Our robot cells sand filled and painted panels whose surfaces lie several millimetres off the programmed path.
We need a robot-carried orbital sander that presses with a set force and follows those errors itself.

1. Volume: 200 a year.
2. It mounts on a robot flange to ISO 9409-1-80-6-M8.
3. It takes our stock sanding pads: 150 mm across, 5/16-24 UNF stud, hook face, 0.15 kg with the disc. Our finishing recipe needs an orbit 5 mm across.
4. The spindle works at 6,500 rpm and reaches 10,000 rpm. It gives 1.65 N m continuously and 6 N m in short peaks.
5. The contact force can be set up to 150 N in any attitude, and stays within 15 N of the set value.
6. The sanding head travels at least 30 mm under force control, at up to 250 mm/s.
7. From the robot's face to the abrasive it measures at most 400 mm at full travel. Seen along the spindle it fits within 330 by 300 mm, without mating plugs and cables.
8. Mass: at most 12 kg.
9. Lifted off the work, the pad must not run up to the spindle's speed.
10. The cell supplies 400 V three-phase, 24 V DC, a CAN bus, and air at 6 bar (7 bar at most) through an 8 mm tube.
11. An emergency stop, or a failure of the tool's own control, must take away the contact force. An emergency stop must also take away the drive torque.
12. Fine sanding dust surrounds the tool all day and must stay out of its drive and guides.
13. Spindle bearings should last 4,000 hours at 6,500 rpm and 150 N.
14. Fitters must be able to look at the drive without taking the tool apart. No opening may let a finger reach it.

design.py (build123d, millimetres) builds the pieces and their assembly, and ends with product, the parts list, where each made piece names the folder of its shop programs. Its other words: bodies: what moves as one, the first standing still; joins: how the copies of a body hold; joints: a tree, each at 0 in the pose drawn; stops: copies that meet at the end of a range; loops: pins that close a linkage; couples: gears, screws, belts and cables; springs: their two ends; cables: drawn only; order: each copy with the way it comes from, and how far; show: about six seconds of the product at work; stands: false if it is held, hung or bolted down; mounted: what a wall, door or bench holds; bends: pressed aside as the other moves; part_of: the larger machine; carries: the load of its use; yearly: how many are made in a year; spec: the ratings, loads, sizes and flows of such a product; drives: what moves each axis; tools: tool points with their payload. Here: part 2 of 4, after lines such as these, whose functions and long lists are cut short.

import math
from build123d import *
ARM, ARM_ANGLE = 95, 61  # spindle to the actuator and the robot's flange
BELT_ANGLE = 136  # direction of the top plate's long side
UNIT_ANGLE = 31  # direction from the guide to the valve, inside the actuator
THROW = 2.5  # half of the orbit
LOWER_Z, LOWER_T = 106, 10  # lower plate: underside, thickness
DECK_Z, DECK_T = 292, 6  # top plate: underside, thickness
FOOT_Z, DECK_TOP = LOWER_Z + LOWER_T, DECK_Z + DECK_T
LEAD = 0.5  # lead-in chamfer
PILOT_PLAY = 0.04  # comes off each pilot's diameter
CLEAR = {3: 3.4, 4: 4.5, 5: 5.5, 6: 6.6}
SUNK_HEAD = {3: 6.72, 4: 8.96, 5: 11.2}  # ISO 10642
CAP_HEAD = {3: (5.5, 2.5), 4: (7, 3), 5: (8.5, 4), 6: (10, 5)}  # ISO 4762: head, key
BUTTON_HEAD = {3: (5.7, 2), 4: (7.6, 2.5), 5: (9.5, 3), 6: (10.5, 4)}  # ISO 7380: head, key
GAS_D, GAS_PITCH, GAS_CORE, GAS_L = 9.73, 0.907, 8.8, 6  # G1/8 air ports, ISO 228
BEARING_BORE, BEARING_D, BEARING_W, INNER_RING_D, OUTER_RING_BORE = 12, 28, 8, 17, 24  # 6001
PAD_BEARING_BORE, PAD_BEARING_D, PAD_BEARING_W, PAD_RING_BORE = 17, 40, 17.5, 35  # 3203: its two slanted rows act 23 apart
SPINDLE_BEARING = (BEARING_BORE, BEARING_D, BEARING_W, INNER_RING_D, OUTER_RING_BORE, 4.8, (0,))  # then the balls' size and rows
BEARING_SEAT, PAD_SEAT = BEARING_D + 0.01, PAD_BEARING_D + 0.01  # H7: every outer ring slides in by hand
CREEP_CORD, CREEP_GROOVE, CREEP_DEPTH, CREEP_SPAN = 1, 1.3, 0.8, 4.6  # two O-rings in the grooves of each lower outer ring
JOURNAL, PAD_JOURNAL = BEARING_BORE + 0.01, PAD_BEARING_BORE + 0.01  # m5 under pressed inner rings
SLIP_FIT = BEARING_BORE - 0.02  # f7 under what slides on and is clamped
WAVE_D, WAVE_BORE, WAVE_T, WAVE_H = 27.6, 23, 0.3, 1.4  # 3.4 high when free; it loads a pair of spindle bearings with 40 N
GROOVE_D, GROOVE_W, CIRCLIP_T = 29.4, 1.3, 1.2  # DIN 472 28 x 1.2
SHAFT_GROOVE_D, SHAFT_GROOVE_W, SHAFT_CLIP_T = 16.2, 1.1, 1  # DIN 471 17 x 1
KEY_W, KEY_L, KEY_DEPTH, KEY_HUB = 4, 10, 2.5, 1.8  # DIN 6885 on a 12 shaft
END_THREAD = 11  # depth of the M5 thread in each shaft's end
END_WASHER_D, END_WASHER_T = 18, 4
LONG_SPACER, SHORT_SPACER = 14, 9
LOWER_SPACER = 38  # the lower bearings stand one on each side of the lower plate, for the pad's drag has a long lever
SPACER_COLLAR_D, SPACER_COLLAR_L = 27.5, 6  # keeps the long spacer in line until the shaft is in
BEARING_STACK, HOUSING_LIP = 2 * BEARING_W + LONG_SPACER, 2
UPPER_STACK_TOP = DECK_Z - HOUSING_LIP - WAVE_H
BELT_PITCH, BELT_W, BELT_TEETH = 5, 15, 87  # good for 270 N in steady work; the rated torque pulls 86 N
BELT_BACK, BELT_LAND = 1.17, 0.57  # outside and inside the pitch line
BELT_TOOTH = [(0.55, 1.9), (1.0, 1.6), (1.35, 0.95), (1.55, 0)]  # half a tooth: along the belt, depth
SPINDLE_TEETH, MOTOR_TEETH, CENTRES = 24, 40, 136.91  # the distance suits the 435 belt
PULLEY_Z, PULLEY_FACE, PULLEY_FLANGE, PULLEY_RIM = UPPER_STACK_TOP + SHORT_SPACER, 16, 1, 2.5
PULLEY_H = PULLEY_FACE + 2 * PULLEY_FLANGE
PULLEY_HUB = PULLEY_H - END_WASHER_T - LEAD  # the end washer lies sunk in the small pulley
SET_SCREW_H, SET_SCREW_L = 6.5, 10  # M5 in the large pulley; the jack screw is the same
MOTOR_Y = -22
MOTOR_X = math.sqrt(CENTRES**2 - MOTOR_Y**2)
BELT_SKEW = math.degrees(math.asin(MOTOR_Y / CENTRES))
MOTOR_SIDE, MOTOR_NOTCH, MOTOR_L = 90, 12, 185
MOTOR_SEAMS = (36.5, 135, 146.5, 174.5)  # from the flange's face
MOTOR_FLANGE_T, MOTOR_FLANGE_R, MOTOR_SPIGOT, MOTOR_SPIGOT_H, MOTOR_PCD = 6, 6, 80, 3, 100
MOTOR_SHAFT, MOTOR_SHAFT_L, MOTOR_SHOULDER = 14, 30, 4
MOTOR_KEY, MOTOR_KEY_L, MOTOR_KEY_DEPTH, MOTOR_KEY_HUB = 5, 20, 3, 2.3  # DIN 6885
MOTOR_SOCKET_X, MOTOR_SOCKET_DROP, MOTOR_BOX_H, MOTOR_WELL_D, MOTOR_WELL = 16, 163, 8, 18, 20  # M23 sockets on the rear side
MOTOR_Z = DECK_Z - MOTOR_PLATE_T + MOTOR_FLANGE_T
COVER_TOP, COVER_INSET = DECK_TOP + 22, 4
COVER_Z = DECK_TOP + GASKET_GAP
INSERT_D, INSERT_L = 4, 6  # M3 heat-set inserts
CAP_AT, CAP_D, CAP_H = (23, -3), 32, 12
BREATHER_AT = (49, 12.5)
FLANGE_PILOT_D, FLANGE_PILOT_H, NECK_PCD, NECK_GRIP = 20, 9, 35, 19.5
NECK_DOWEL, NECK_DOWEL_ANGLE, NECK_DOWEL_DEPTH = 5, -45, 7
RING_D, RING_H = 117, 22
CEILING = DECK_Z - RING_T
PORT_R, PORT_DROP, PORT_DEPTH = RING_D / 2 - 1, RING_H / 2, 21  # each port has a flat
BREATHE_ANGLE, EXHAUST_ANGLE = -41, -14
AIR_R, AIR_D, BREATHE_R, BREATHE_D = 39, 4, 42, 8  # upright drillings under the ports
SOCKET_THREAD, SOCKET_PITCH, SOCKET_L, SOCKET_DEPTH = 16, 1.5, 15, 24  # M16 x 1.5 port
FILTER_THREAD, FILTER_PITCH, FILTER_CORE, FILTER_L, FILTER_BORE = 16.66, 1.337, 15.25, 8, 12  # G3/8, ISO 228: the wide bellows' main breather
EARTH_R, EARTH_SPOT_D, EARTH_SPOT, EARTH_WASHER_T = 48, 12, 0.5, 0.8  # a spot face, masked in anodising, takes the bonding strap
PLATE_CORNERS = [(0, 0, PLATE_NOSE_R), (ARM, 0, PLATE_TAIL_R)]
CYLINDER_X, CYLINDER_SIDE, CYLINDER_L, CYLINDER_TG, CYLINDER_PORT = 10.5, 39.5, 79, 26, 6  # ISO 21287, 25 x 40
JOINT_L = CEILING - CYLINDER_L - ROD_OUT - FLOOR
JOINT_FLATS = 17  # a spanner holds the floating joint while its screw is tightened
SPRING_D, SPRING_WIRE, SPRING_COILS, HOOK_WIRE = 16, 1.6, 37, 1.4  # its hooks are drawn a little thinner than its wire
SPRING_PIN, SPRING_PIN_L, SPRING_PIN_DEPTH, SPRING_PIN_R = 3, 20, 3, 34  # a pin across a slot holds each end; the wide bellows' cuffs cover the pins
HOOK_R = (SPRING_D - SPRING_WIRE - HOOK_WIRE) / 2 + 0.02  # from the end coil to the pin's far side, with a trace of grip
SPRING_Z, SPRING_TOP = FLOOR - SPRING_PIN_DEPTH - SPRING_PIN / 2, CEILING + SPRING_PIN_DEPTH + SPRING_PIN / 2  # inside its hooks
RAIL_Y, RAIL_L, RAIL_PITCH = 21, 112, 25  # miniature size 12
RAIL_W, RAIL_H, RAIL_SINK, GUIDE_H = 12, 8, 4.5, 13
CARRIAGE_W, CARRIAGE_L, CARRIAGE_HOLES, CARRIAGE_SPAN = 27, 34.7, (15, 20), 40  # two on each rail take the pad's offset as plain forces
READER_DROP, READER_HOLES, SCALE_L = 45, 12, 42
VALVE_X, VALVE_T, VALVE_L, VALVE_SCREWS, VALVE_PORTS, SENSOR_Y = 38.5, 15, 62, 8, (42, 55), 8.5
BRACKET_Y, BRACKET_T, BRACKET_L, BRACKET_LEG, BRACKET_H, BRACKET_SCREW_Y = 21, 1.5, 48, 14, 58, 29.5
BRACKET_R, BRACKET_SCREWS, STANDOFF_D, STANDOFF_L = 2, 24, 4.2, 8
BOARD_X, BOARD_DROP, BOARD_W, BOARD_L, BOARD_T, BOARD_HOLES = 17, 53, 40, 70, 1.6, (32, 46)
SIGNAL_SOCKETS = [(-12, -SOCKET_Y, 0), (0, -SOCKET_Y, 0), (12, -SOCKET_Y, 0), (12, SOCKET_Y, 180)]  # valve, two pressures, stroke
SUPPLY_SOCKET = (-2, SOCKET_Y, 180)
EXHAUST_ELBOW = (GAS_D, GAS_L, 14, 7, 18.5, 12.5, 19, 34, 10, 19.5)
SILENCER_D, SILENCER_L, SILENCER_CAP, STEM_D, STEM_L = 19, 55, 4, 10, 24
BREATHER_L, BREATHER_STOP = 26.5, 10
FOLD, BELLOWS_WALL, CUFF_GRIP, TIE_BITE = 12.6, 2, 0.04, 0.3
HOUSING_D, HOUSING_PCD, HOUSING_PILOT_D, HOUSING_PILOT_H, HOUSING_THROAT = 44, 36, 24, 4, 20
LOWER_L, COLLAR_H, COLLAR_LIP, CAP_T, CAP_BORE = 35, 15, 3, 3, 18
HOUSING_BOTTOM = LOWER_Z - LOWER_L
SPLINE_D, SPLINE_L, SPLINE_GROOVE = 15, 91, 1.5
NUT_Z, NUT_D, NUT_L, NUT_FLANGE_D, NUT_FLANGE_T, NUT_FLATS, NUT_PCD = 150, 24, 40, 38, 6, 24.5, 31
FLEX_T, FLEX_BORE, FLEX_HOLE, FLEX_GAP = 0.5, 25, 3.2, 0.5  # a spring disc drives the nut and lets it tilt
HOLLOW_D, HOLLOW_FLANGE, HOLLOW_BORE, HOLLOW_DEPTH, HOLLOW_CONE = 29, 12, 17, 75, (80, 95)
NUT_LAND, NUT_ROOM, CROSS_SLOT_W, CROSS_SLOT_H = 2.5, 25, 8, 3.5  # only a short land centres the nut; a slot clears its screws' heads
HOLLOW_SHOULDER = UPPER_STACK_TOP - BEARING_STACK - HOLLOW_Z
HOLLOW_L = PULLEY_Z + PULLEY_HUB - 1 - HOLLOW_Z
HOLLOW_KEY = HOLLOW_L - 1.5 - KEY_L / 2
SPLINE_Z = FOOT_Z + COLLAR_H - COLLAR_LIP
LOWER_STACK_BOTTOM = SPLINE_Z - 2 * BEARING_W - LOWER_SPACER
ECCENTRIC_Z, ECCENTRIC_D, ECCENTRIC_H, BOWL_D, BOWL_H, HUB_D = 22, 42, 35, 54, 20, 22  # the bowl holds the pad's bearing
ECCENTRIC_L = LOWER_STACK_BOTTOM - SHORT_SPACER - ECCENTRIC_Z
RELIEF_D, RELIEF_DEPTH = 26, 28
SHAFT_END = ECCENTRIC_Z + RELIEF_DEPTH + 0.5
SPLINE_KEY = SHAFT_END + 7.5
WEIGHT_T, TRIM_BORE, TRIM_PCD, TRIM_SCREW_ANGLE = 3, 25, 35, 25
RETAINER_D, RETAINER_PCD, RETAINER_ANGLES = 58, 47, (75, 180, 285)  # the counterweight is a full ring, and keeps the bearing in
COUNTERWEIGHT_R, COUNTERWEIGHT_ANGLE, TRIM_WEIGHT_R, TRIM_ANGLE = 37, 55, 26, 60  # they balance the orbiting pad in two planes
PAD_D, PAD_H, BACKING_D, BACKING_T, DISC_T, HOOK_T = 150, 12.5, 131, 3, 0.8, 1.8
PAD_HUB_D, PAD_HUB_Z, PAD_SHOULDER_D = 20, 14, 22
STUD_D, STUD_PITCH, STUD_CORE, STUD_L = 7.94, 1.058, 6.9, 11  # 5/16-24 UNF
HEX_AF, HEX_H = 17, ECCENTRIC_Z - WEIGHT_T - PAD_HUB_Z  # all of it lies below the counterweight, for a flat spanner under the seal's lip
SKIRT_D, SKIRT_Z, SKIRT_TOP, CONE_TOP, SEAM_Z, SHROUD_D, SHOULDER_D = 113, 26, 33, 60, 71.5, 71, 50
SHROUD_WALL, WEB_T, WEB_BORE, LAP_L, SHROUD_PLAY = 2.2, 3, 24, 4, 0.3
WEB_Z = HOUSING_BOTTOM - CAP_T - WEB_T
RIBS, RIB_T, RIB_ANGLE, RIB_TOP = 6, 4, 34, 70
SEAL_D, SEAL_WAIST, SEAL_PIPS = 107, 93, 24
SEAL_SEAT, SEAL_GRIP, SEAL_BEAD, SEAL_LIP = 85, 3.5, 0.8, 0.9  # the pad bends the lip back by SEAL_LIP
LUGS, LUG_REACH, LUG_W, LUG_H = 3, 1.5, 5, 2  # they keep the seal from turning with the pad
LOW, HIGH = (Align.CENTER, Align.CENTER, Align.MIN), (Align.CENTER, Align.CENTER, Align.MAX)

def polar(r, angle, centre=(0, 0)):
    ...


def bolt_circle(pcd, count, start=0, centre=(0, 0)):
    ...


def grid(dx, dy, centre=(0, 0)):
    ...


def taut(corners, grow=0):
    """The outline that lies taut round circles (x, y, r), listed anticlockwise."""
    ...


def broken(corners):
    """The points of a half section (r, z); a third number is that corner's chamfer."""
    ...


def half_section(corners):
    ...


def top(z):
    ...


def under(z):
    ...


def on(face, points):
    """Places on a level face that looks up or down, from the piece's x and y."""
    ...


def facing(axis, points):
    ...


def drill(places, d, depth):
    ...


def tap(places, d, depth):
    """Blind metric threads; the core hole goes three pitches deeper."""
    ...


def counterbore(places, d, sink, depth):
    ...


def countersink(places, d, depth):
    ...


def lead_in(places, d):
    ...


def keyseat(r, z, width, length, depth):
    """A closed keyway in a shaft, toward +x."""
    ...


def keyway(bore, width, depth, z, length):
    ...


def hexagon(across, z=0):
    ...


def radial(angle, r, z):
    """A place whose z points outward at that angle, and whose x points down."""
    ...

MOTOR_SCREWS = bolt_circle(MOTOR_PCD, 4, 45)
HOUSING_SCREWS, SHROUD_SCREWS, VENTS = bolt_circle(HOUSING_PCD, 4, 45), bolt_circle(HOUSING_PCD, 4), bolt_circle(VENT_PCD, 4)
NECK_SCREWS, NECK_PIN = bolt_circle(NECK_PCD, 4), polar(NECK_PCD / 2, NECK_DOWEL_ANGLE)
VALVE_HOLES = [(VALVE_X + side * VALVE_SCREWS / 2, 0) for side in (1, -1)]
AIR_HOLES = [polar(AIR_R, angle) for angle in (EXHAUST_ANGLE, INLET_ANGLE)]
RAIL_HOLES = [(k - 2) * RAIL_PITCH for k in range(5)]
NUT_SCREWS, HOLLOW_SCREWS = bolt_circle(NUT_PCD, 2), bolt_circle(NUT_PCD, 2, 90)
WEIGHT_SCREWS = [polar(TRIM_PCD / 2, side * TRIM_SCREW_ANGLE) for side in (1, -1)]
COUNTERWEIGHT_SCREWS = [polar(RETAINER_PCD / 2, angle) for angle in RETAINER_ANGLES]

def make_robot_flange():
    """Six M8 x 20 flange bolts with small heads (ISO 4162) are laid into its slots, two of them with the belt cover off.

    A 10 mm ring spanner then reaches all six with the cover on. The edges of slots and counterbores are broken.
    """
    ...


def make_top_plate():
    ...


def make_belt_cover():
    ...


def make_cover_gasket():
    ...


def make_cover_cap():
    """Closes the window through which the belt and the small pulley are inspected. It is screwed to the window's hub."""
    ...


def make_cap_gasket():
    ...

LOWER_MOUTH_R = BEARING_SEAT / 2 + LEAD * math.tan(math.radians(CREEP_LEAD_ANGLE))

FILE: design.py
COLLAR_SECTION = [
    (BEARING_SEAT / 2, LEAD), (LOWER_MOUTH_R, 0), (HOUSING_D / 2, 0, 0.3), (HOUSING_D / 2, COLLAR_H, LEAD), (HOUSING_THROAT / 2, COLLAR_H, LEAD),
    (HOUSING_THROAT / 2, COLLAR_H - COLLAR_LIP), (BEARING_SEAT / 2, COLLAR_H - COLLAR_LIP),
]


def make_lower_collar():
    """Holds the bearing above the lower plate, and takes the contact force into its lip. It is the slim bellows' lower collar."""
    with BuildPart() as collar:
        revolve(half_section(COLLAR_SECTION), Axis.Z)
        drill(on(top(COLLAR_H), HOUSING_SCREWS), CLEAR[4], COLLAR_H)
    return collar.part


CAP_SPIGOT = LOWER_STACK_BOTTOM - HOUSING_BOTTOM - WAVE_H  # the wave washer's seat
CAP_SECTION = [
    (CAP_BORE / 2, -CAP_T), (HOUSING_D / 2, -CAP_T, 0.3), (HOUSING_D / 2, 0, 0.3), (BEARING_D / 2 - PILOT_PLAY, 0),
    (BEARING_D / 2 - PILOT_PLAY, CAP_SPIGOT, 0.3), (CAP_BORE / 2, CAP_SPIGOT),
]


def make_bearing_cap():
    with BuildPart() as cap:
        revolve(half_section(CAP_SECTION), Axis.Z)
        countersink(on(under(-CAP_T), HOUSING_SCREWS), 3, CAP_T)
        drill(on(under(-CAP_T), SHROUD_SCREWS), CLEAR[3], CAP_T)
    return cap.part


SPACER_BORE = BEARING_BORE + 0.1
SPACER_NECK = (LONG_SPACER - SPACER_COLLAR_L) / 2
SHORT_SPACER_SECTION, LOWER_SPACER_SECTION = (
    [(SPACER_BORE / 2, 0, LEAD), (INNER_RING_D / 2, 0, 0.3), (INNER_RING_D / 2, length, 0.3), (SPACER_BORE / 2, length, LEAD)] for length in (SHORT_SPACER, LOWER_SPACER)
)
LONG_SPACER_SECTION = [
    (SPACER_BORE / 2, 0, LEAD), (INNER_RING_D / 2, 0, 0.3), (INNER_RING_D / 2, SPACER_NECK), (SPACER_COLLAR_D / 2, SPACER_NECK, LEAD),
    (SPACER_COLLAR_D / 2, LONG_SPACER - SPACER_NECK, LEAD), (INNER_RING_D / 2, LONG_SPACER - SPACER_NECK), (INNER_RING_D / 2, LONG_SPACER, 0.3), (SPACER_BORE / 2, LONG_SPACER, LEAD),
]


def make_long_spacer():
    with BuildPart() as sleeve:
        revolve(half_section(LONG_SPACER_SECTION), Axis.Z)
    return sleeve.part


def make_short_spacer():
    with BuildPart() as sleeve:
        revolve(half_section(SHORT_SPACER_SECTION), Axis.Z)
    return sleeve.part


def make_lower_spacer():
    with BuildPart() as sleeve:
        revolve(half_section(LOWER_SPACER_SECTION), Axis.Z)
    return sleeve.part


END_SINK = (SUNK_HEAD[5] - CLEAR[5]) / 2
END_WASHER_SECTION = [(CLEAR[5] / 2, 0), (END_WASHER_D / 2, 0, 0.3), (END_WASHER_D / 2, END_WASHER_T, LEAD), (SUNK_HEAD[5] / 2, END_WASHER_T), (CLEAR[5] / 2, END_WASHER_T - END_SINK)]


def make_end_washer():
    with BuildPart() as washer:
        revolve(half_section(END_WASHER_SECTION), Axis.Z)
    return washer.part


NUT_SEAT, NUT_THREAD = NUT_L - NUT_FLANGE_T, 6.5  # depths
NUT_RELIEF = [(NUT_D / 2, NUT_LAND), (NUT_ROOM / 2, NUT_LAND + 1.5), (NUT_ROOM / 2, NUT_SEAT), (NUT_D / 2, NUT_SEAT)]
HOLLOW_SECTION = [
    (0, HOLLOW_DEPTH), (HOLLOW_BORE / 2, HOLLOW_DEPTH), (HOLLOW_BORE / 2, NUT_SEAT), (NUT_D / 2, NUT_SEAT), (NUT_D / 2, 0, LEAD), (NUT_FLANGE_D / 2, 0, LEAD),
    (NUT_FLANGE_D / 2, HOLLOW_FLANGE, LEAD), (HOLLOW_D / 2, HOLLOW_FLANGE), (HOLLOW_D / 2, HOLLOW_CONE[0]), (INNER_RING_D / 2, HOLLOW_CONE[1]),
    (INNER_RING_D / 2, HOLLOW_SHOULDER), (JOURNAL / 2, HOLLOW_SHOULDER), (JOURNAL / 2, HOLLOW_SHOULDER + BEARING_STACK),
    (SLIP_FIT / 2, HOLLOW_SHOULDER + BEARING_STACK + 1), (SLIP_FIT / 2, HOLLOW_L, LEAD), (0, HOLLOW_L),
]


def make_hollow_shaft():
    with BuildPart() as shaft:
        revolve(half_section(HOLLOW_SECTION), Axis.Z)
        revolve(half_section(NUT_RELIEF), Axis.Z, mode=Mode.SUBTRACT)
        Box(NUT_FLANGE_D, CROSS_SLOT_W, CROSS_SLOT_H, align=LOW, mode=Mode.SUBTRACT)
        tap(on(under(0), HOLLOW_SCREWS), 3, NUT_THREAD)
        tap(on(top(HOLLOW_L), [(0, 0)]), 5, END_THREAD)
        keyseat(BEARING_BORE / 2, HOLLOW_KEY, KEY_W, KEY_L, KEY_DEPTH)
    return shaft.part


def make_flex_disc():
    """Two screws hold it to the spline nut, and two across them to the hollow shaft: stiff in torque, soft in tilt."""
    with BuildPart() as disc:
        with BuildSketch():
            Circle(NUT_FLANGE_D / 2)
            Circle(FLEX_BORE / 2, mode=Mode.SUBTRACT)
            with Locations(*NUT_SCREWS, *HOLLOW_SCREWS):
                Circle(FLEX_HOLE / 2, mode=Mode.SUBTRACT)
        extrude(amount=FLEX_T)
    return disc.part


# ---- The orbital head

ECCENTRIC_SECTION = [
    (BEARING_BORE / 2, 0), (BOWL_D / 2, 0, LEAD), (BOWL_D / 2, BOWL_H, LEAD), (ECCENTRIC_D / 2, BOWL_H), (ECCENTRIC_D / 2, ECCENTRIC_H, LEAD),
    (HUB_D / 2, ECCENTRIC_H), (HUB_D / 2, ECCENTRIC_L, LEAD), (BEARING_BORE / 2, ECCENTRIC_L, LEAD),
]
WEIGHT_THREAD = 6


def make_eccentric():
    """With the counterweight off, the pad's spindle and bearing slide out and lay the end screw open."""
    mouth = on(under(0), [(THROW, 0)])
    with BuildPart() as block:
        revolve(half_section(ECCENTRIC_SECTION), Axis.Z)
        drill(mouth, PAD_SEAT, PAD_BEARING_W)
        lead_in(mouth, PAD_SEAT)
        drill(mouth, RELIEF_D, RELIEF_DEPTH)
        keyway(BEARING_BORE, KEY_W, KEY_HUB, 0, ECCENTRIC_L)
        tap(on(under(0), COUNTERWEIGHT_SCREWS) + on(top(ECCENTRIC_H), WEIGHT_SCREWS), 3, WEIGHT_THREAD)
    return block.part


def sector(radius, middle, half_angle):
    with BuildSketch() as sketch:
        with BuildLine():
            arc = CenterArc((0, 0), radius, middle - half_angle, 2 * half_angle)
            Polyline(arc @ 1, (0, 0), arc @ 0)
        make_face()
    return sketch.sketch


def counterweight_outline():
    with BuildSketch() as outline:
        Circle(RETAINER_D / 2)
        add(sector(COUNTERWEIGHT_R, 180, COUNTERWEIGHT_ANGLE))
        fillet([v for v in outline.vertices() if abs(v.Y) > 1], 2)
        with Locations((THROW, 0)):
            Circle(PAD_RING_BORE / 2, mode=Mode.SUBTRACT)
    return outline.sketch


def make_counterweight():
    with BuildPart() as ring:
        extrude(counterweight_outline(), amount=WEIGHT_T)
        countersink(on(under(0), COUNTERWEIGHT_SCREWS), 3, WEIGHT_T)
    return ring.part


def make_trim_weight():
    with BuildPart() as weight:
        with BuildSketch() as outline:
            add(sector(TRIM_WEIGHT_R, 0, TRIM_ANGLE))
            Circle(TRIM_BORE / 2, mode=Mode.SUBTRACT)
            fillet([v for v in outline.vertices() if abs(v.Y) > 1], 1.5)
        extrude(amount=WEIGHT_T)
        drill(on(top(WEIGHT_T), WEIGHT_SCREWS), CLEAR[3], WEIGHT_T)
    return weight.part


PAD_SHOULDER = ECCENTRIC_Z - PAD_HUB_Z
PAD_GROOVE = PAD_SHOULDER + PAD_BEARING_W
PAD_SPINDLE_L, PAD_THREAD = PAD_GROOVE + SHAFT_GROOVE_W + 2, STUD_L + 2
PAD_SPINDLE_SECTION = [(0, 0), (PAD_SHOULDER_D / 2, 0, LEAD), (PAD_SHOULDER_D / 2, PAD_SHOULDER, 0.3), (PAD_JOURNAL / 2, PAD_SHOULDER), (PAD_JOURNAL / 2, PAD_SPINDLE_L, LEAD), (0, PAD_SPINDLE_L)]


def make_pad_spindle():
    with BuildPart() as spindle:
        revolve(half_section(PAD_SPINDLE_SECTION), Axis.Z)
        with BuildSketch():
            Circle(PAD_SHOULDER_D)
            add(hexagon(HEX_AF), mode=Mode.SUBTRACT)
        extrude(amount=HEX_H, mode=Mode.SUBTRACT)
        with BuildSketch(top(PAD_GROOVE)):
            Circle(PAD_SHOULDER_D)
            Circle(SHAFT_GROOVE_D / 2, mode=Mode.SUBTRACT)
        extrude(amount=SHAFT_GROOVE_W, mode=Mode.SUBTRACT)
        drill(on(under(0), [(0, 0)]), STUD_D, PAD_THREAD)
        drill(on(under(0), [(0, 0)]), STUD_CORE, PAD_THREAD + 3)
    return spindle.part


def make_shroud_neck():
    """Glued onto the skirt's spigot; the lower plate leaves it toward +x. Its origin lies in the abrasive's face."""
    neck, w, sleeve, shoulder, rim = SHROUD_D / 2, SHROUD_WALL, HOUSING_D / 2 + SHROUD_PLAY, LOWER_Z - LEAD, FOOT_Z - SHROUD_PLAY
    with BuildPart() as shroud:
        revolve(half_section([(neck - w, SEAM_Z, LEAD), (neck, SEAM_Z, 0.3), (neck, shoulder), (SHOULDER_D / 2, rim), (sleeve, rim), (sleeve, rim - 1.5), (neck - w, shoulder - 1.2)]), Axis.Z)
        extrude(top(LOWER_Z - SHROUD_PLAY) * taut(PLATE_CORNERS, SHROUD_PLAY), amount=2 * LOWER_T, mode=Mode.SUBTRACT)
    return shroud.part


def make_shroud_skirt():
    """Screwed to the lower housing by its web. Its origin lies in the abrasive's face."""
    neck, skirt, w, seat = SHROUD_D / 2, SKIRT_D / 2, SHROUD_WALL, SEAL_SEAT / 2
    sleeve, bead, spigot, web = HOUSING_D / 2 + SHROUD_PLAY, SKIRT_Z - SEAL_GRIP, neck - w - SHROUD_PLAY, WEB_Z + WEB_T
    with BuildPart() as shroud:
        with BuildSketch(Plane.XZ) as wall:
            Polygon(*broken([
                (seat, SKIRT_Z), (skirt, SKIRT_Z), (skirt, SKIRT_TOP), (neck, CONE_TOP), (neck, SEAM_Z, 0.3),
                (spigot, SEAM_Z), (spigot, SEAM_Z + LAP_L, LEAD), (spigot - 2, SEAM_Z + LAP_L), (spigot - 2, web),
                (sleeve + 2, web), (sleeve + 2, SEAM_Z + LAP_L), (sleeve, SEAM_Z + LAP_L, LEAD), (sleeve, web),
                (WEB_BORE / 2, web), (WEB_BORE / 2, WEB_Z), (neck - w, WEB_Z), (neck - w, CONE_TOP - 1), (skirt - w, SKIRT_TOP - 1), (skirt - w, SKIRT_Z + w),
                (seat - w, SKIRT_Z + w), (seat - w, bead - 2), (seat - LEAD, bead - 2), (seat + SEAL_BEAD, bead - LEAD), (seat + SEAL_BEAD, bead), (seat, bead),
            ]), align=None)
            fillet(wall.vertices().group_by(Axis.X)[-1], 1.2)
        revolve(axis=Axis.Z)
        with BuildPart(mode=Mode.PRIVATE) as rib:
            with BuildSketch(Plane.XZ):
                Polygon((neck - 1.5, RIB_TOP + 0.9), (neck - 1.5, CONE_TOP), (skirt - 2.5, SKIRT_TOP + 1), (skirt - 0.9, SKIRT_TOP + 1), (neck - 0.5, RIB_TOP + 0.9), align=None)
            extrude(amount=RIB_T / 2, both=True)
            fillet(rib.edges().sort_by(SortBy.LENGTH)[-2:], 0.8)
        with PolarLocations(0, RIBS, RIB_ANGLE):
            add(rib.part)
        with Locations((0, 0, SKIRT_Z)), PolarLocations(seat, LUGS):
            Box(2 * LUG_REACH, LUG_W, LUG_H, align=HIGH)
        drill(on(under(WEB_Z), SHROUD_SCREWS), CLEAR[3], WEB_T)
    return shroud.part


SEAL_H = SKIRT_Z - PAD_H
SEAL_INSIDE = [(SEAL_D / 2 - 2.5, 0), (SEAL_D / 2 - 3, 2.2), (SEAL_WAIST / 2 - 1.5, 6), (SEAL_WAIST / 2 - 2, SEAL_H - SEAL_GRIP), (SEAL_SEAT / 2, SEAL_H - SEAL_GRIP), (SEAL_SEAT / 2, SEAL_H)]


def make_brake_seal():
    """A rubber lip that rubs on the pad's backing: it keeps dust out and the pad from racing."""
    with BuildPart() as seal:
        with BuildSketch(Plane.XZ) as lip:
            Polygon(*SEAL_INSIDE[::-1], (SEAL_D / 2 - 1.8, -SEAL_LIP), (SEAL_D / 2 - 0.8, -SEAL_LIP), (SEAL_D / 2, 0), (SEAL_D / 2, 3.5), (SEAL_D / 2 - 2, 4), (SEAL_WAIST / 2 + 0.5, 7.5), (SEAL_WAIST / 2, SEAL_H), align=None)
            fillet(lip.vertices().group_by(Axis.X)[-1].sort_by(Axis.Y)[-1], 1.5)
        revolve(axis=Axis.Z)
        with Locations((0, 0, 4.2)), PolarLocations((SEAL_D + SEAL_WAIST) / 4, SEAL_PIPS):
            Cylinder(0.6, 2, align=LOW)
        with Locations((0, 0, SEAL_H)), PolarLocations(SEAL_SEAT / 2, LUGS):
            Box(2 * (LUG_REACH + SHROUD_PLAY), LUG_W + 2 * SHROUD_PLAY, LUG_H + SHROUD_PLAY, align=HIGH, mode=Mode.SUBTRACT)
    return seal.part



def motor_section(side):
    with BuildSketch() as section:
        Rectangle(side, side - 2 * MOTOR_NOTCH)
        Rectangle(side - 2 * MOTOR_NOTCH, side)
        with Locations(*MOTOR_SCREWS):
            Circle(6.5, mode=Mode.SUBTRACT)
        fillet([v for v in section.vertices() if max(abs(v.X), abs(v.Y)) > side / 2 - 0.1], 0.8)
    return section.sketch


def make_servo_motor():
    """Its origin lies in the flange's face."""
    ends, front, stator = (MOTOR_FLANGE_T, *MOTOR_SEAMS, MOTOR_L), MOTOR_SEAMS[0], MOTOR_SEAMS[1]
    with BuildPart() as motor:
        with BuildSketch():
            RectangleRounded(MOTOR_SIDE, MOTOR_SIDE, MOTOR_FLANGE_R)
        extrude(amount=-MOTOR_FLANGE_T)
        Cylinder((MOTOR_SPIGOT - PILOT_PLAY) / 2, MOTOR_SPIGOT_H, align=LOW)
        extrude(motor_section(MOTOR_SIDE - 1.2), amount=-MOTOR_L)
        for start, end, step in zip(ends, ends[1:], (0, -0.4, 1, 1, 1)):  # front shield, stator, rear shield, resolver's case, lid
            extrude(top(-start) * motor_section(MOTOR_SIDE + step), amount=start - end + (0.6 if end < MOTOR_L else 0))
        with Locations(*[(side * MOTOR_SIDE / 2, way * y, -front) for side in (1, -1) for way in (1, -1) for y in (17, 22.5, 28)]):  # cooling grooves
            Box(3, 3, stator - front - 0.6, align=HIGH, mode=Mode.SUBTRACT)
        with Locations((0, 0, -front)), PolarLocations(0, 4):  # a slim groove in each wall of the stator's notches
            with Locations(*[(MOTOR_SIDE / 2 - 2.5, way * (MOTOR_SIDE / 2 - MOTOR_NOTCH), 0) for way in (1, -1)]):
                Box(1, 2, stator - front - 0.6, align=HIGH, mode=Mode.SUBTRACT)
        with BuildSketch(top(-MOTOR_L)):  # the lid's raised field
            RectangleRounded(MOTOR_SIDE - 2 * MOTOR_NOTCH - 2, MOTOR_SIDE - 2 * MOTOR_NOTCH - 2, 5)
        extrude(amount=-0.8)
        with Locations((0, -MOTOR_SIDE / 2, -MOTOR_SOCKET_DROP)):
            Box(2 * MOTOR_SOCKET_X + 26, 2 * MOTOR_BOX_H, 32)
        drill(facing((0, -1, 0), [(side * MOTOR_SOCKET_X, -MOTOR_SIDE / 2 - MOTOR_BOX_H, -MOTOR_SOCKET_DROP) for side in (1, -1)]), MOTOR_WELL_D, MOTOR_WELL)
        drill(on(top(0), MOTOR_SCREWS), CLEAR[6], MOTOR_FLANGE_T)
        drill(on(top(MOTOR_SPIGOT_H), [(0, 0)]), INNER_RING_D + 0.2, stator)
    return motor.part


def make_servo_rotor():
    with BuildPart() as rotor:
        revolve(half_section([(0, 4 - MOTOR_SEAMS[1]), (INNER_RING_D / 2, 4 - MOTOR_SEAMS[1]), (INNER_RING_D / 2, MOTOR_SHOULDER), (MOTOR_SHAFT / 2, MOTOR_SHOULDER), (MOTOR_SHAFT / 2, MOTOR_SHAFT_L, LEAD), (0, MOTOR_SHAFT_L)]), Axis.Z)
        keyseat(MOTOR_SHAFT / 2, (MOTOR_SHAFT_L + MOTOR_SHOULDER) / 2, MOTOR_KEY, MOTOR_KEY_L, MOTOR_KEY_DEPTH)
        tap(on(top(MOTOR_SHAFT_L), [(0, 0)]), 5, END_THREAD)
    return rotor.part


def make_motor_socket(pins):
    """An angled M23 socket; its mouth looks along +x."""
    with BuildPart() as socket:
        Cylinder(13, 28, align=LOW)
        fillet(socket.faces().sort_by(Axis.Z)[-1].edges(), 5)
        with Locations(Location((0, 0, 15), (0, 90, 0))):
            Cylinder(12.5, 19, align=LOW)
            Cylinder(11.5, 31, align=LOW)
        Cylinder(MOTOR_WELL_D / 2, 4, align=HIGH)
        drill([Location((31, 0, 15), (0, 90, 0))], 19, 12)
        with Locations(Location((19, 0, 15), (0, 90, 0))), PolarLocations(6, pins):
            Cylinder(6 / pins, 9, align=LOW)
    return socket.part


def make_label(width, height):
    with BuildPart() as label:
        with BuildSketch():
            RectangleRounded(width, height, 2)
        extrude(amount=0.2)
    return label.part


def make_ring_label(height, arc):
    with BuildPart() as label:
        with BuildSketch(Plane.XZ):
            with Locations((RING_D / 2, 0)):
                Rectangle(0.2, height, align=(Align.MIN, Align.CENTER))
        revolve(axis=Axis.Z, revolution_arc=arc)
    return label.part


def pitch_radius(teeth):
    return teeth * BELT_PITCH / (2 * math.pi)


SMALL_R, LARGE_R = pitch_radius(SPINDLE_TEETH), pitch_radius(MOTOR_TEETH)
BELT_LEAN = math.asin((SMALL_R - LARGE_R) / CENTRES)
BELT_RUN = CENTRES * math.cos(BELT_LEAN)


def on_belt(s, h):
    """The point that lies s along the belt, clockwise from the top of the small pulley, and h outside its pitch line."""
    a, arc = BELT_LEAN, LARGE_R * (math.pi - 2 * BELT_LEAN)
    if s < BELT_RUN:
        return (SMALL_R + h) * math.sin(a) + s * math.cos(a), (SMALL_R + h) * math.cos(a) - s * math.sin(a)
    if (s := s - BELT_RUN) < arc:
        return polar(LARGE_R + h, math.degrees(math.pi / 2 - a - s / LARGE_R), (CENTRES, 0))
    if (s := s - arc) < BELT_RUN:
        return CENTRES + (LARGE_R + h) * math.sin(a) - s * math.cos(a), -(LARGE_R + h) * math.cos(a) - s * math.sin(a)
    return polar(SMALL_R + h, math.degrees(a - math.pi / 2 - (s - BELT_RUN) / SMALL_R))


def make_belt():
    tooth = [(-u, depth) for u, depth in BELT_TOOTH[::-1]] + BELT_TOOTH
    with BuildPart() as belt:
        with BuildSketch():
            add(taut([(0, 0, SMALL_R), (CENTRES, 0, LARGE_R)], BELT_BACK))
            Polygon(*[on_belt((k + 0.5) * BELT_PITCH + u, -BELT_LAND - depth) for k in range(BELT_TEETH) for u, depth in tooth][::-1], align=None, mode=Mode.SUBTRACT)
        extrude(amount=BELT_W / 2, both=True)
    return belt.part


def tip_radius(teeth):
    return pitch_radius(teeth) - BELT_LAND - 0.05


def pulley_blank(teeth, tooth_number, centre):
    """An HTD 5M pulley with its lower flange; one groove takes the belt's tooth of that number."""
    x, y = on_belt((tooth_number + 0.5) * BELT_PITCH, 0)
    with BuildPart() as wheel:
        with BuildSketch():
            Circle(tip_radius(teeth))
            with PolarLocations(tip_radius(teeth), teeth, math.degrees(math.atan2(y, x - centre)) + BELT_SKEW):
                SlotOverall(4.3, 3.3, mode=Mode.SUBTRACT)
        extrude(amount=PULLEY_FLANGE + PULLEY_FACE)
        Cylinder(tip_radius(teeth) + PULLEY_RIM, PULLEY_FLANGE, align=LOW)
    return wheel.part


def make_spindle_pulley():
    with BuildPart() as wheel:
        add(pulley_blank(SPINDLE_TEETH, BELT_TEETH - 6, 0))
        with Locations((0, 0, PULLEY_H)):
            Cylinder(tip_radius(SPINDLE_TEETH) + PULLEY_RIM, PULLEY_FLANGE, align=HIGH)
        drill(on(top(PULLEY_H), [(0, 0)]), END_WASHER_D + 1, PULLEY_H - PULLEY_HUB)
        drill(on(under(0), [(0, 0)]), BEARING_BORE, PULLEY_HUB)
        lead_in(on(under(0), [(0, 0)]), BEARING_BORE)
        keyway(BEARING_BORE, KEY_W, KEY_HUB, 0, PULLEY_HUB)
    return wheel.part


SET_SCREWS = [(0, MOTOR_SHAFT / 2 - MOTOR_KEY_DEPTH + MOTOR_KEY), (90, MOTOR_SHAFT / 2)]  # angle, and the tip's radius: on the key and on the shaft


def make_motor_pulley():
    """It has no upper flange, so the belt slips on and off in place. Its hub stands on the motor shaft's shoulder."""
    hub = PULLEY_Z - MOTOR_Z - MOTOR_SHOULDER
    with BuildPart() as wheel:
        add(pulley_blank(MOTOR_TEETH, round(BELT_RUN / BELT_PITCH) + 10, CENTRES))
        Cylinder(MOTOR_SHAFT, hub, align=HIGH)
        drill(on(under(-hub), [(0, 0)]), MOTOR_SHAFT, hub + PULLEY_H)
        lead_in(on(under(-hub), [(0, 0)]), MOTOR_SHAFT)
        keyway(MOTOR_SHAFT, MOTOR_KEY, MOTOR_KEY_HUB, -hub, hub + PULLEY_H)
        drill([radial(angle, LARGE_R, SET_SCREW_H) for angle, _ in SET_SCREWS], 5, LARGE_R)
    return wheel.part


def make_spline_shaft():
    """Its origin lies in the shoulder that bears on the lower bearings."""
    end = SHAFT_END - SPLINE_Z
    with BuildPart() as shaft:
        revolve(half_section([(0, end), (SLIP_FIT / 2, end, LEAD), (SLIP_FIT / 2, 0), (SPLINE_D / 2, 0), (SPLINE_D / 2, SPLINE_L, LEAD), (0, SPLINE_L)]), Axis.Z)
        drill(on(top(SPLINE_L), bolt_circle(SPLINE_D, 2, BELT_ANGLE)), 2 * SPLINE_GROOVE, SPLINE_L - 5)
        keyseat(BEARING_BORE / 2, SPLINE_KEY - SPLINE_Z, KEY_W, KEY_L, KEY_DEPTH)
        tap(on(under(end), [(0, 0)]), 5, END_THREAD + 1)
    return shaft.part


def make_spline_nut():
    with BuildPart() as nut:
        revolve(half_section([(SPLINE_D / 2 + 0.05, 0), (NUT_FLANGE_D / 2, 0, LEAD), (NUT_FLANGE_D / 2, NUT_FLANGE_T), ((NUT_D - PILOT_PLAY) / 2, NUT_FLANGE_T), ((NUT_D - PILOT_PLAY) / 2, NUT_L, LEAD), (SPLINE_D / 2 + 0.05, NUT_L)]), Axis.Z)
        with PolarLocations(SPLINE_D / 2, 2):  # the two rows of balls, each as one rib
            Cylinder(SPLINE_GROOVE - 0.03, NUT_L, align=LOW)
        Box(2 * NUT_FLANGE_D, NUT_FLATS, NUT_L, align=LOW, mode=Mode.INTERSECT)
        drill(on(under(0), NUT_SCREWS), 3, NUT_FLANGE_T)
    return nut.part


def make_inner_ring(sizes):
    bore, d, width, land, _, ball, rows = sizes
    with BuildPart() as ring:
        revolve(half_section([(bore / 2, 0, 0.3), (land / 2, 0), (land / 2, width), (bore / 2, width, 0.3)]), Axis.Z)
        with Locations(*[(0, 0, width / 2 + z) for z in rows]):  # the raceways
            Torus((bore + d) / 4, ball / 2, mode=Mode.SUBTRACT)
    return ring.part


def make_outer_ring(sizes):
    bore, d, width, land, face, ball, rows = sizes
    lip, seal = land / 2 + 0.1, face / 2
    with BuildPart() as ring:
        revolve(half_section([(lip, 0.3), (seal, 0.3), (seal, 0), (d / 2, 0, 0.3), (d / 2, width, 0.3), (seal, width), (seal, width - 0.3), (lip, width - 0.3)]), Axis.Z)
        with Locations(*[(0, 0, width / 2 + z) for z in rows]):  # each row of balls, as one ring
            Torus((bore + d) / 4, ball / 2 - 0.04)
    return ring.part

def make_lower_outer_ring():
    """The pad's drag runs round it with the eccentric. Two O-rings, with grease between them, keep it from creeping in its seat and still let it slide."""
    with BuildPart() as ring:
        add(make_outer_ring(SPINDLE_BEARING))
        with BuildSketch(Plane.XZ):  # the grooves, less the O-rings, which are drawn as one with the ring
            with Locations(*[((BEARING_D - CREEP_DEPTH) / 2, (BEARING_W + side * CREEP_SPAN) / 2) for side in (1, -1)]):
                Rectangle(CREEP_DEPTH, CREEP_GROOVE)
                Circle(CREEP_CORD / 2, mode=Mode.SUBTRACT)
        revolve(axis=Axis.Z, mode=Mode.SUBTRACT)
    return ring.part


def wave(r):
    swing = (WAVE_H - WAVE_T) / 2
    return Edge.make_spline([(*polar(r, angle), swing + swing * math.cos(math.radians(3 * angle))) for angle in range(0, 360, 10)], periodic=True)


def make_wave_washer():
    with BuildPart() as washer:
        extrude(Face.make_surface_from_curves(wave(WAVE_BORE / 2), wave(WAVE_D / 2)), amount=WAVE_T, dir=(0, 0, 1))
    return washer.part


def make_cylinder_body():
    """Its rear face lies on z = 0, the rod comes out at +z, and the ports face +y."""
    half, cap = CYLINDER_SIDE / 2, 2 * CYLINDER_PORT
    with BuildPart() as body:
        for z, side, height in ((0, CYLINDER_SIDE, cap), (cap, CYLINDER_SIDE - 0.6, CYLINDER_L - 2 * cap), (CYLINDER_L - cap, CYLINDER_SIDE, cap)):
            with BuildSketch(top(z)):
                RectangleRounded(side, side, 4)
            extrude(amount=height)
        with Locations((0, 0, cap)), PolarLocations(half, 3, 180, 270):  # grooves for sensors
            Box(9, 5.2, CYLINDER_L - 2 * cap, align=LOW, mode=Mode.SUBTRACT)
        drill(on(top(CYLINDER_L), grid(CYLINDER_TG, CYLINDER_TG)), 4.2, CYLINDER_L)
        drill(facing((0, 1, 0), [(0, half, z) for z in (CYLINDER_PORT, CYLINDER_L - CYLINDER_PORT)]), 5, 5)
        drill(on(top(CYLINDER_L), [(0, 0)]), 10.1, CYLINDER_L - cap)
    return body.part


def make_cylinder_rod():
    """Its origin lies in its end."""
    with BuildPart() as rod:
        Cylinder(5, CYLINDER_L - CYLINDER_PORT - LEAD, align=HIGH)
        with PolarLocations(5.5, 2):
            Box(2, 10, 5, align=HIGH, mode=Mode.SUBTRACT)
        drill(on(top(0), [(0, 0)]), 6, 12)
    return rod.part


def make_floating_joint():
    with BuildPart() as joint:
        revolve(half_section([(0, 0), (10, 0, 1), (10, JOINT_L - 12, 1), (4, JOINT_L - 12), (4, JOINT_L), (3, JOINT_L), (3, JOINT_L + 9, LEAD), (0, JOINT_L + 9)]), Axis.Z)
        extrude(hexagon(10, JOINT_L), amount=-5)
        Box(JOINT_FLATS, 2 * JOINT_FLATS, 2 * JOINT_L, align=LOW, mode=Mode.INTERSECT)
        drill(on(under(0), [(0, 0)]), 6, 12)
    return joint.part


def make_lift_spring():
    """Drawn stretched, with a thin skin that joins its coils. Its origin lies in its lowest coil."""
    r, length = (SPRING_D - SPRING_WIRE) / 2, SPRING_TOP - SPRING_Z - 2 * HOOK_R
    with BuildPart() as spring:
        with BuildSketch(Plane.XZ):
            with Locations((r, length / 2)):
                Rectangle(0.3, length)
            with Locations(*[(r, k * length / (SPRING_COILS - 1)) for k in range(SPRING_COILS)]):
                Circle(SPRING_WIRE / 2)
        revolve(axis=Axis.Z)
        for z, turn, arc in ((0, -1, 180), (length, 1, 82)):  # the lower hook, and the wire's way up to the eye
            with BuildSketch(top(z)):
                with Locations((0, r)):
                    Circle(HOOK_WIRE / 2)
            revolve(axis=Axis((0, 0, z), (turn, 0, 0)), revolution_arc=arc)
        with Locations(Location((0, 0, length + HOOK_R - SPRING_PIN / 2), (0, 90, 0))):  # the eye, closed round the upper pin
            Cylinder(SPRING_PIN / 2 + SPRING_WIRE, SPRING_WIRE)
            Cylinder(SPRING_PIN / 2, SPRING_WIRE, mode=Mode.SUBTRACT)
    return spring.part


def rail_section(play):
    w, waist, h = RAIL_W / 2 + play, RAIL_W / 2 - 1 + play, RAIL_H
    half = [(w, 0), (w, 0.45 * h), (waist, 0.58 * h), (waist, 0.68 * h), (w, 0.8 * h), (w, h + play)]
    with BuildSketch(Plane.YZ) as section:
        Polygon(*half, *[(-y, z) for y, z in half[::-1]], align=None)
    return section.sketch


def make_rail():
    with BuildPart() as rail:
        extrude(rail_section(0), amount=RAIL_L / 2, both=True)
        counterbore(on(top(RAIL_H), [(x, 0) for x in RAIL_HOLES]), 3, RAIL_SINK, RAIL_H)
    return rail.part


def make_carriage():
    with BuildPart() as carriage:
        with Locations((0, 0, 3)):
            Box(CARRIAGE_L - 13, CARRIAGE_W, GUIDE_H - 3, align=LOW)
            Box(CARRIAGE_L, CARRIAGE_W - 0.8, GUIDE_H - 3.5, align=LOW)  # end caps
        extrude(rail_section(0.05), amount=CARRIAGE_L, both=True, mode=Mode.SUBTRACT)
        drill(on(top(GUIDE_H), grid(*CARRIAGE_HOLES)), 3, 3.5)
    return carriage.part


def make_read_head():
    with BuildPart() as head:
        Box(READER_HOLES + 8, 8, 10, align=LOW)
        counterbore(on(top(10), [(side * READER_HOLES / 2, 0) for side in (1, -1)]), 3, 3.5, 10)
    return head.part


def make_magnetic_scale():
    with BuildPart() as scale:
        Box(SCALE_L, 8, 1, align=HIGH)
    return scale.part


def make_valve():
    """Its sub-base face lies on z = 0, about the actuator's axis."""
    with BuildPart() as valve:
        with BuildSketch():
            with Locations((VALVE_X, 0)):
                RectangleRounded(VALVE_T, CYLINDER_SIDE, 1.5)
        extrude(amount=-VALVE_L)
        drill(on(top(0), VALVE_HOLES), CLEAR[3], VALVE_L)
        drill(on(top(0), AIR_HOLES), 7.2, 1.2)  # seats of the O-rings
        drill(on(top(0), AIR_HOLES), AIR_D, 10)
        drill(facing((0, -1, 0), [(VALVE_X, -CYLINDER_SIDE / 2, -z) for z in VALVE_PORTS]), 5, 5)
        drill(on(under(-VALVE_L), [(VALVE_X, side * SENSOR_Y) for side in (1, -1)]), 5, 5)  # gauge ports
    return valve.part


def make_pressure_sensor():
    with BuildPart() as sensor:
        revolve(half_section([(1, -4), (2.5, -4, LEAD), (2.5, 0), (4.4, 0), (4.4, 18, 1), (0, 18), (0, 0), (1, 0)]), Axis.Z)
        extrude(hexagon(9), amount=4)
    return sensor.part


def make_elbow_stud(sizes):
    d, length, across, height, _, knee, _, _, tube, _ = sizes
    with BuildPart() as stud:
        revolve(half_section([
            (0, -length), (d / 2, -length, LEAD), (d / 2, 0), (0.42 * knee, 0), (0.42 * knee, 1.15 * height), (knee / 2, 1.15 * height),
            (knee / 2, 1.5 * height, 0.3), (0.36 * knee, 1.5 * height), (0.36 * knee, 1.9 * height), (0, 1.9 * height),
        ]), Axis.Z)
        extrude(hexagon(across), amount=height)
        drill(on(under(-length), [(0, 0)]), 0.6 * tube, 2 * height + length)
    return stud.part


def make_elbow_body(sizes):
    """The tube goes in from +x."""
    _, _, _, height, axis, knee, body, reach, tube, depth = sizes
    ring = reach * 0.045
    with BuildPart() as elbow:
        with BuildSketch(Plane.XY.offset(axis)) as leg:
            Polygon((-knee / 2 + 0.3, 0), (-knee / 2 + 0.3, knee / 2 + 0.4), (0.3 * reach, knee / 2 + 0.4), (0.42 * reach, body / 2), (reach - 2 * ring, body / 2), (reach - 2 * ring, tube / 2 + 1),
                    (reach - ring, tube / 2 + 1), (reach - ring, body / 2 - 0.4), (reach, body / 2 - 0.4), (reach, 0), align=None)
            fillet(leg.vertices().group_by(Axis.X)[0].sort_by(Axis.Y)[-1], 0.45 * knee)
        revolve(axis=Axis((0, 0, axis), (1, 0, 0)))
        with Locations((0, 0, 1.5 * height)):
            Cylinder(0.46 * knee, axis - 1.5 * height, align=LOW)
        mouth = [Location((reach, 0, axis), (0, 90, 0))]
        drill(mouth, tube, depth)
        drill(mouth, 0.62 * tube, reach)
        drill(on(top(axis), [(0, 0)]), 0.6 * tube, axis)
        drill(on(top(1.9 * height), [(0, 0)]), 0.72 * knee, height)  # it swivels on the stud
    return elbow.part


def make_breather_fitting():
    with BuildPart() as fitting:
        revolve(half_section([
            (3, -GAS_L), (GAS_D / 2, -GAS_L, LEAD), (GAS_D / 2, 0), (6, 0), (6, 1), (6.7, 1), (6.7, 6.5), (8.3, 6.5, LEAD), (8.3, 20, LEAD), (7.4, 20), (7.4, BREATHER_L - 4),
            (5.8, BREATHER_L - 4), (5.8, BREATHER_L - 8), (STEM_D / 2, BREATHER_L - 8), (STEM_D / 2, BREATHER_STOP), (3, BREATHER_STOP),
        ]), Axis.Z)
        extrude(hexagon(16), amount=BREATHER_L, both=True, mode=Mode.INTERSECT)
    return fitting.part


def make_release_ring():
    with BuildPart() as ring:
        revolve(half_section([(STEM_D / 2, BREATHER_L - 8), (5.8, BREATHER_L - 8), (5.8, BREATHER_L - 4), (8, BREATHER_L - 4), (11, BREATHER_L - 2), (11, BREATHER_L, LEAD), (STEM_D / 2, BREATHER_L)]), Axis.Z)
    return ring.part


def make_silencer_stem():
    """Its origin lies in the end that is pushed in."""
    with BuildPart() as stem:
        revolve(half_section([(3.5, 0), (STEM_D / 2, 0, LEAD), (STEM_D / 2, STEM_L, 1.5), (SILENCER_D / 2, STEM_L, LEAD), (SILENCER_D / 2, STEM_L + SILENCER_CAP), (5.5, STEM_L + SILENCER_CAP), (5.5, STEM_L + 2 * SILENCER_CAP), (3.5, STEM_L + 2 * SILENCER_CAP)]), Axis.Z)
    return stem.part


def make_silencer():
    with BuildPart() as body:
        with Locations((0, 0, STEM_L + SILENCER_CAP)):
            Cylinder(SILENCER_D / 2, SILENCER_L - SILENCER_CAP, align=LOW)
        fillet(body.faces().sort_by(Axis.Z)[-1].edges(), SILENCER_D / 2 - 0.5)
        drill(on(under(STEM_L + SILENCER_CAP), [(0, 0)]), 11, SILENCER_L - 12)
    return body.part


def make_breather_filter():
    """The stainless mesh in its windows is left out."""
    with BuildPart() as cage:
        revolve(half_section([(0, -FILTER_L), (FILTER_THREAD / 2, -FILTER_L, LEAD), (FILTER_THREAD / 2, 0), (8, 0), (8, 19, 1), (0, 19)]), Axis.Z)
        extrude(hexagon(19), amount=5)
        drill(on(under(-FILTER_L), [(0, 0)]), FILTER_BORE, FILTER_L + 17)
        with Locations((0, 0, 6.5)), PolarLocations(7, 6):
            Box(4, 4.5, 10, align=LOW, mode=Mode.SUBTRACT)
    return cage.part


def make_control_socket():
    with BuildPart() as socket:
        revolve(half_section([(0, -SOCKET_L), (SOCKET_THREAD / 2, -SOCKET_L, LEAD), (SOCKET_THREAD / 2, 0), (6, 0), (6, 14, LEAD), (4.3, 14), (4.3, 5), (0, 5)]), Axis.Z)
        extrude(hexagon(18), amount=4)
        with Locations((0, 0, -SOCKET_L - 2)), Locations((0, 0), *bolt_circle(5.5, 7)):  # pins, with their solder ends
            Cylinder(0.4, SOCKET_L + 14, align=LOW)
        with Locations((4, 0, 5)):  # the key of coding A
            Box(1, 1, 8, align=LOW)
    return socket.part


def make_header(pins):
    """JST GH, side entry; the plug comes from -y."""
    with BuildPart() as header:
        Box(1.25 * pins + 3.25, 4.1, 4.25, align=LOW)
        with Locations((0, -1, 0.5)):
            Box(1.25 * pins + 1.25, 4.1, 3.2, align=LOW, mode=Mode.SUBTRACT)
    return header.part


def make_plug(pins):
    with BuildPart() as plug:
        with Locations((0, -1.8, 0.5)):
            Box(1.25 * pins + 1.25, 5.7, 3.2, align=LOW)
        with Locations((0, -3.5, 3.7)):  # the latch, which also keys it
            Box(3, 2.3, 1, align=LOW)
    return plug.part


def make_tie(sizes, thickness, head_height, head_length, head_width):
    """Pulled tight into its cuff, with its head toward +x and its tail cut off there."""
    r, width = sizes[0] - TIE_BITE, sizes[5]
    with BuildPart() as tie:
        with Locations((r + thickness / 2, 0, 0)):
            Box(head_height, head_length, head_width, align=(Align.MIN, Align.CENTER, Align.CENTER))
        fillet(tie.edges().group_by(Axis.X)[-1], 1)
        with Locations((r + thickness / 2 + head_height, 0, 0)):
            Box(4, head_length / 2, width + 1, mode=Mode.SUBTRACT)
            Box(4, thickness, width, align=(Align.CENTER, Align.MIN, Align.CENTER))  # the tail
            Box(2, head_length / 4, width / 3, align=(Align.MAX, Align.MAX, Align.CENTER))  # the pawl
        Cylinder(r + thickness - 0.3, 2 * head_width, mode=Mode.SUBTRACT)
        Cylinder(r + thickness - 0.3, width)
        with Locations(*[(0, 0, side * (width / 2 - 0.4)) for side in (1, -1)]):  # the band's raised edges
            Cylinder(r + thickness, 0.8)
        Cylinder(r, width, mode=Mode.SUBTRACT)
    return tie.part


def make_pad_backing():
    with BuildPart() as backing:
        revolve(half_section([
            (0, PAD_H - BACKING_T), (BACKING_D / 2, PAD_H - BACKING_T), (BACKING_D / 2, PAD_H + 0.4, 0.6), (BACKING_D / 2 - 2, PAD_H + 0.4), (BACKING_D / 2 - 2.5, PAD_H),
            (PAD_HUB_D / 2 + 1, PAD_H), (PAD_HUB_D / 2, PAD_HUB_Z), (STUD_D / 2, PAD_HUB_Z), (STUD_D / 2, PAD_HUB_Z + STUD_L, LEAD), (0, PAD_HUB_Z + STUD_L)]), Axis.Z)
    return backing.part


def make_pad_foam():
    r, base = PAD_D / 2 - 0.5, DISC_T + HOOK_T
    with BuildPart() as foam:
        with BuildSketch(Plane.XZ) as section:
            Polygon((0, base), (r, base), (r, base + 2.5), (r - 3, base + 4.5), (r - 3.6, base + 5.5), (BACKING_D / 2 + 1, PAD_H - 0.6), (BACKING_D / 2, PAD_H - 0.6), (BACKING_D / 2, PAD_H - BACKING_T), (0, PAD_H - BACKING_T), align=None)
            fillet(section.vertices().group_by(Axis.X)[-1].sort_by(Axis.Y)[-1], 2)
        revolve(axis=Axis.Z)
    return foam.part


def make_ring(bore, outside, thickness):
    """A washer, standoff or disc, standing on z = 0."""
    with BuildPart() as ring:
        Cylinder(outside / 2, thickness, align=LOW)
        if bore:
            Cylinder(bore / 2, thickness, align=LOW, mode=Mode.SUBTRACT)
    return ring.part


def make_serrated_washer():
    with BuildPart() as washer:
        with BuildSketch():
            Circle(4)
            Circle(2.15, mode=Mode.SUBTRACT)
            with PolarLocations(4, 11):
                Rectangle(2, 0.4, mode=Mode.SUBTRACT)
        extrude(amount=EARTH_WASHER_T)
    return washer.part


def make_insert():
    with BuildPart() as insert:
        Cylinder(INSERT_D / 2, INSERT_L, align=HIGH)
        drill(on(top(0), [(0, 0)]), 3, INSERT_L)
    return insert.part


def make_o_ring():
    with BuildPart() as ring:
        Torus(2.75, 0.75)
    return ring.part


def make_dowel(d, length):
    with BuildPart() as dowel:
        Cylinder(d / 2, length, align=LOW)
        chamfer(dowel.edges().filter_by(GeomType.CIRCLE), d / 10)
    return dowel.part


def make_key(width, length):
    with BuildPart() as key:
        with BuildSketch():
            SlotOverall(length, width)
        extrude(amount=width)
    return key.part


def make_bore_circlip():
    r = GROOVE_D / 2
    with BuildPart() as clip:
        with BuildSketch():
            Circle(r)
            with Locations((0, -0.6)):
                Circle(r - 2.3, mode=Mode.SUBTRACT)
            with Locations((-4.7, 3 - r), (4.7, 3 - r)):  # lugs
                Circle(2)
            Circle(r, mode=Mode.INTERSECT)
            with Locations((-4.7, 3 - r), (4.7, 3 - r)):
                Circle(1, mode=Mode.SUBTRACT)
            Rectangle(5.6, r, align=(Align.CENTER, Align.MAX), mode=Mode.SUBTRACT)
        extrude(amount=CIRCLIP_T)
    return clip.part


def make_shaft_circlip():
    r = SHAFT_GROOVE_D / 2
    with BuildPart() as clip:
        with BuildSketch():
            with Locations((0, 0.45)):
                Circle(r + 1.85)
            with Locations((-3.4, -r - 1.2), (3.4, -r - 1.2)):  # lugs
                Circle(1.9)
                Circle(0.85, mode=Mode.SUBTRACT)
            Circle(r, mode=Mode.SUBTRACT)
            Rectangle(3.3, 2 * r, align=(Align.CENTER, Align.MAX), mode=Mode.SUBTRACT)
        extrude(amount=SHAFT_CLIP_T)
    return clip.part


def screw(d, length, head, key):
    """head: its half section, from the shank up to the rim of its top."""
    height = head[-1][1]
    with BuildPart() as part:
        revolve(half_section([(0, -length), (d / 2, -length, 0.12 * d), *head, (0, height)]), Axis.Z)
        extrude(hexagon(key, height), amount=-0.4 * d, mode=Mode.SUBTRACT)
    return part.part


def make_cap_screw(d, length):
    head, key = CAP_HEAD[d]
    return screw(d, length, [(d / 2, 0), (head / 2, 0), (head / 2, d, d / 10)], key)


def make_button_screw(d, length):
    head, key = BUTTON_HEAD[d]
    return screw(d, length, [(d / 2, 0), (head / 2, 0), (head / 2, 0.08 * d), (0.45 * head, 0.22 * d), (0.22 * head, 0.55 * d)], key)


def make_sunk_screw(d, length):
    return screw(d, length, [(d / 2, (d - SUNK_HEAD[d]) / 2), (SUNK_HEAD[d] / 2, 0)], BUTTON_HEAD[d][1])


def make_set_screw(d, length):
    return screw(d, length, [(d / 2, 0)], d / 2)


# ---- Places

TOOL = Location()  # on the spindle's axis, in the abrasive's face
DECK = TOOL * Rot(0, 0, BELT_ANGLE)
MOTOR = DECK * Pos(MOTOR_X, MOTOR_Y, 0)
HEAD = TOOL * Rot(0, 0, ARM_ANGLE)
UNIT = TOOL * Pos(*polar(ARM, ARM_ANGLE), 0) * Rot(0, 0, UNIT_ANGLE)
PAD = TOOL * Pos(THROW, 0, 0)
FLIP = Rot(180, 0, 0)
BOARD = UNIT * Location(Plane((BOARD_X, BRACKET_Y + STANDOFF_L, CEILING - BOARD_DROP), x_dir=(-1, 0, 0), z_dir=(0, 1, 0)))


def at(frame, z, points=((0, 0),)):
    return [frame * Pos(x, y, z) for x, y in points]


def from_below(frame, z, points=((0, 0),)):
    return [place * FLIP for place in at(frame, z, points)]


def on_guide(x, y, z):
    """A place on the guide's side: z looks away from the cylinder, x is up."""
    return UNIT * Location(Plane((x, y, z), x_dir=(0, 0, 1), z_dir=(-1, 0, 0)))


def on_cylinder(x, drop, toward):
    """A small elbow on the side of the cylinder or the valve; its mouth looks toward (x, z)."""
    return UNIT * Location(Plane((x, -CYLINDER_SIDE / 2, CEILING - drop), x_dir=(toward[0], 0, toward[1]), z_dir=(0, -1, 0)))


def on_ring(angle):
    return UNIT * radial(angle, PORT_R, DECK_Z - PORT_DROP)


def on_motor(angle, along, drop, out=0):
    return MOTOR * Rot(0, 0, angle) * Pos(0, along, 0) * radial(0, MOTOR_SIDE / 2 + out, MOTOR_Z - drop)


def mouth(place, sizes, depth=0):
    """The place of what is pushed into an elbow; z looks out of it."""
    return place * Location((sizes[7] - depth, 0, sizes[4]), (0, 90, 0))


CROSS = (VALVE_X - CYLINDER_X, CYLINDER_PORT - VALVE_PORTS[0])
SMALL_ELBOWS = [
    on_cylinder(CYLINDER_X, CYLINDER_PORT, CROSS), on_cylinder(CYLINDER_X, CYLINDER_L - CYLINDER_PORT, (0, -1)),
    on_cylinder(VALVE_X, VALVE_PORTS[0], (-CROSS[0], -CROSS[1])), on_cylinder(VALVE_X, VALVE_PORTS[1], (0, -1)),
]
EXHAUSTS = [on_ring(BREATHE_ANGLE), on_ring(EXHAUST_ANGLE)]
BREATHER = from_below(DECK, DECK_Z, [BREATHER_AT])[0]
SILENCERS = [*[mouth(place, EXHAUST_ELBOW, EXHAUST_ELBOW[9]) for place in EXHAUSTS], BREATHER * Pos(0, 0, BREATHER_STOP)]
SENSORS = from_below(UNIT, CEILING - VALVE_L, [(VALVE_X, side * SENSOR_Y) for side in (1, -1)])
VALVE_PLACE, *SENSOR_PLACES, SIGNAL_PLACE = [BOARD * Location((x, y, BOARD_T), (0, 0, turn)) for x, y, turn in SIGNAL_SOCKETS]
SUPPLY_PLACE = BOARD * Location((*SUPPLY_SOCKET[:2], BOARD_T), (0, 0, SUPPLY_SOCKET[2]))
UPPER_BEARING_Z, LOWER_BEARING_Z = UPPER_STACK_TOP - BEARING_W, SPLINE_Z - BEARING_W
UPPER_BEARINGS, LOWER_BEARINGS = ([TOOL * Pos(0, 0, z - k * (BEARING_W + spacer)) for k in (0, 1)] for z, spacer in ((UPPER_BEARING_Z, LONG_SPACER), (LOWER_BEARING_Z, LOWER_SPACER)))
SHAFT_ENDS = at(TOOL, PULLEY_Z + PULLEY_HUB) + from_below(TOOL, ECCENTRIC_Z + RELIEF_DEPTH)
MOTOR_SOCKETS = [on_motor(-90, side * MOTOR_SOCKET_X, MOTOR_SOCKET_DROP, MOTOR_BOX_H) * Rot(0, 0, 180) for side in (1, -1)]

if __name__ == "__main__":
    assembly = Compound(children=[
        UNIT * Pos(0, 0, DECK_TOP) * make_robot_flange(),  # Robot flange-1
        *[place * make_cap_screw(6, 35) for place in at(UNIT, DECK_TOP + NECK_GRIP, NECK_SCREWS)],  # Flange screw
        UNIT * Pos(*NECK_PIN, DECK_Z - NECK_DOWEL_DEPTH) * make_dowel(NECK_DOWEL, 20),  # Flange dowel-1
        DECK * Pos(0, 0, DECK_Z) * make_top_plate(),  # Top plate-1
        DECK * Pos(0, 0, DECK_TOP) * make_cover_gasket(),  # Cover gasket-1
        DECK * Pos(0, 0, COVER_Z) * make_belt_cover(),  # Belt cover-1
        DECK * Pos(*CAP_AT, COVER_TOP) * make_cover_cap(),  # Cover cap-1
        DECK * Pos(*CAP_AT, COVER_TOP) * make_cap_gasket(),  # Cap gasket-1
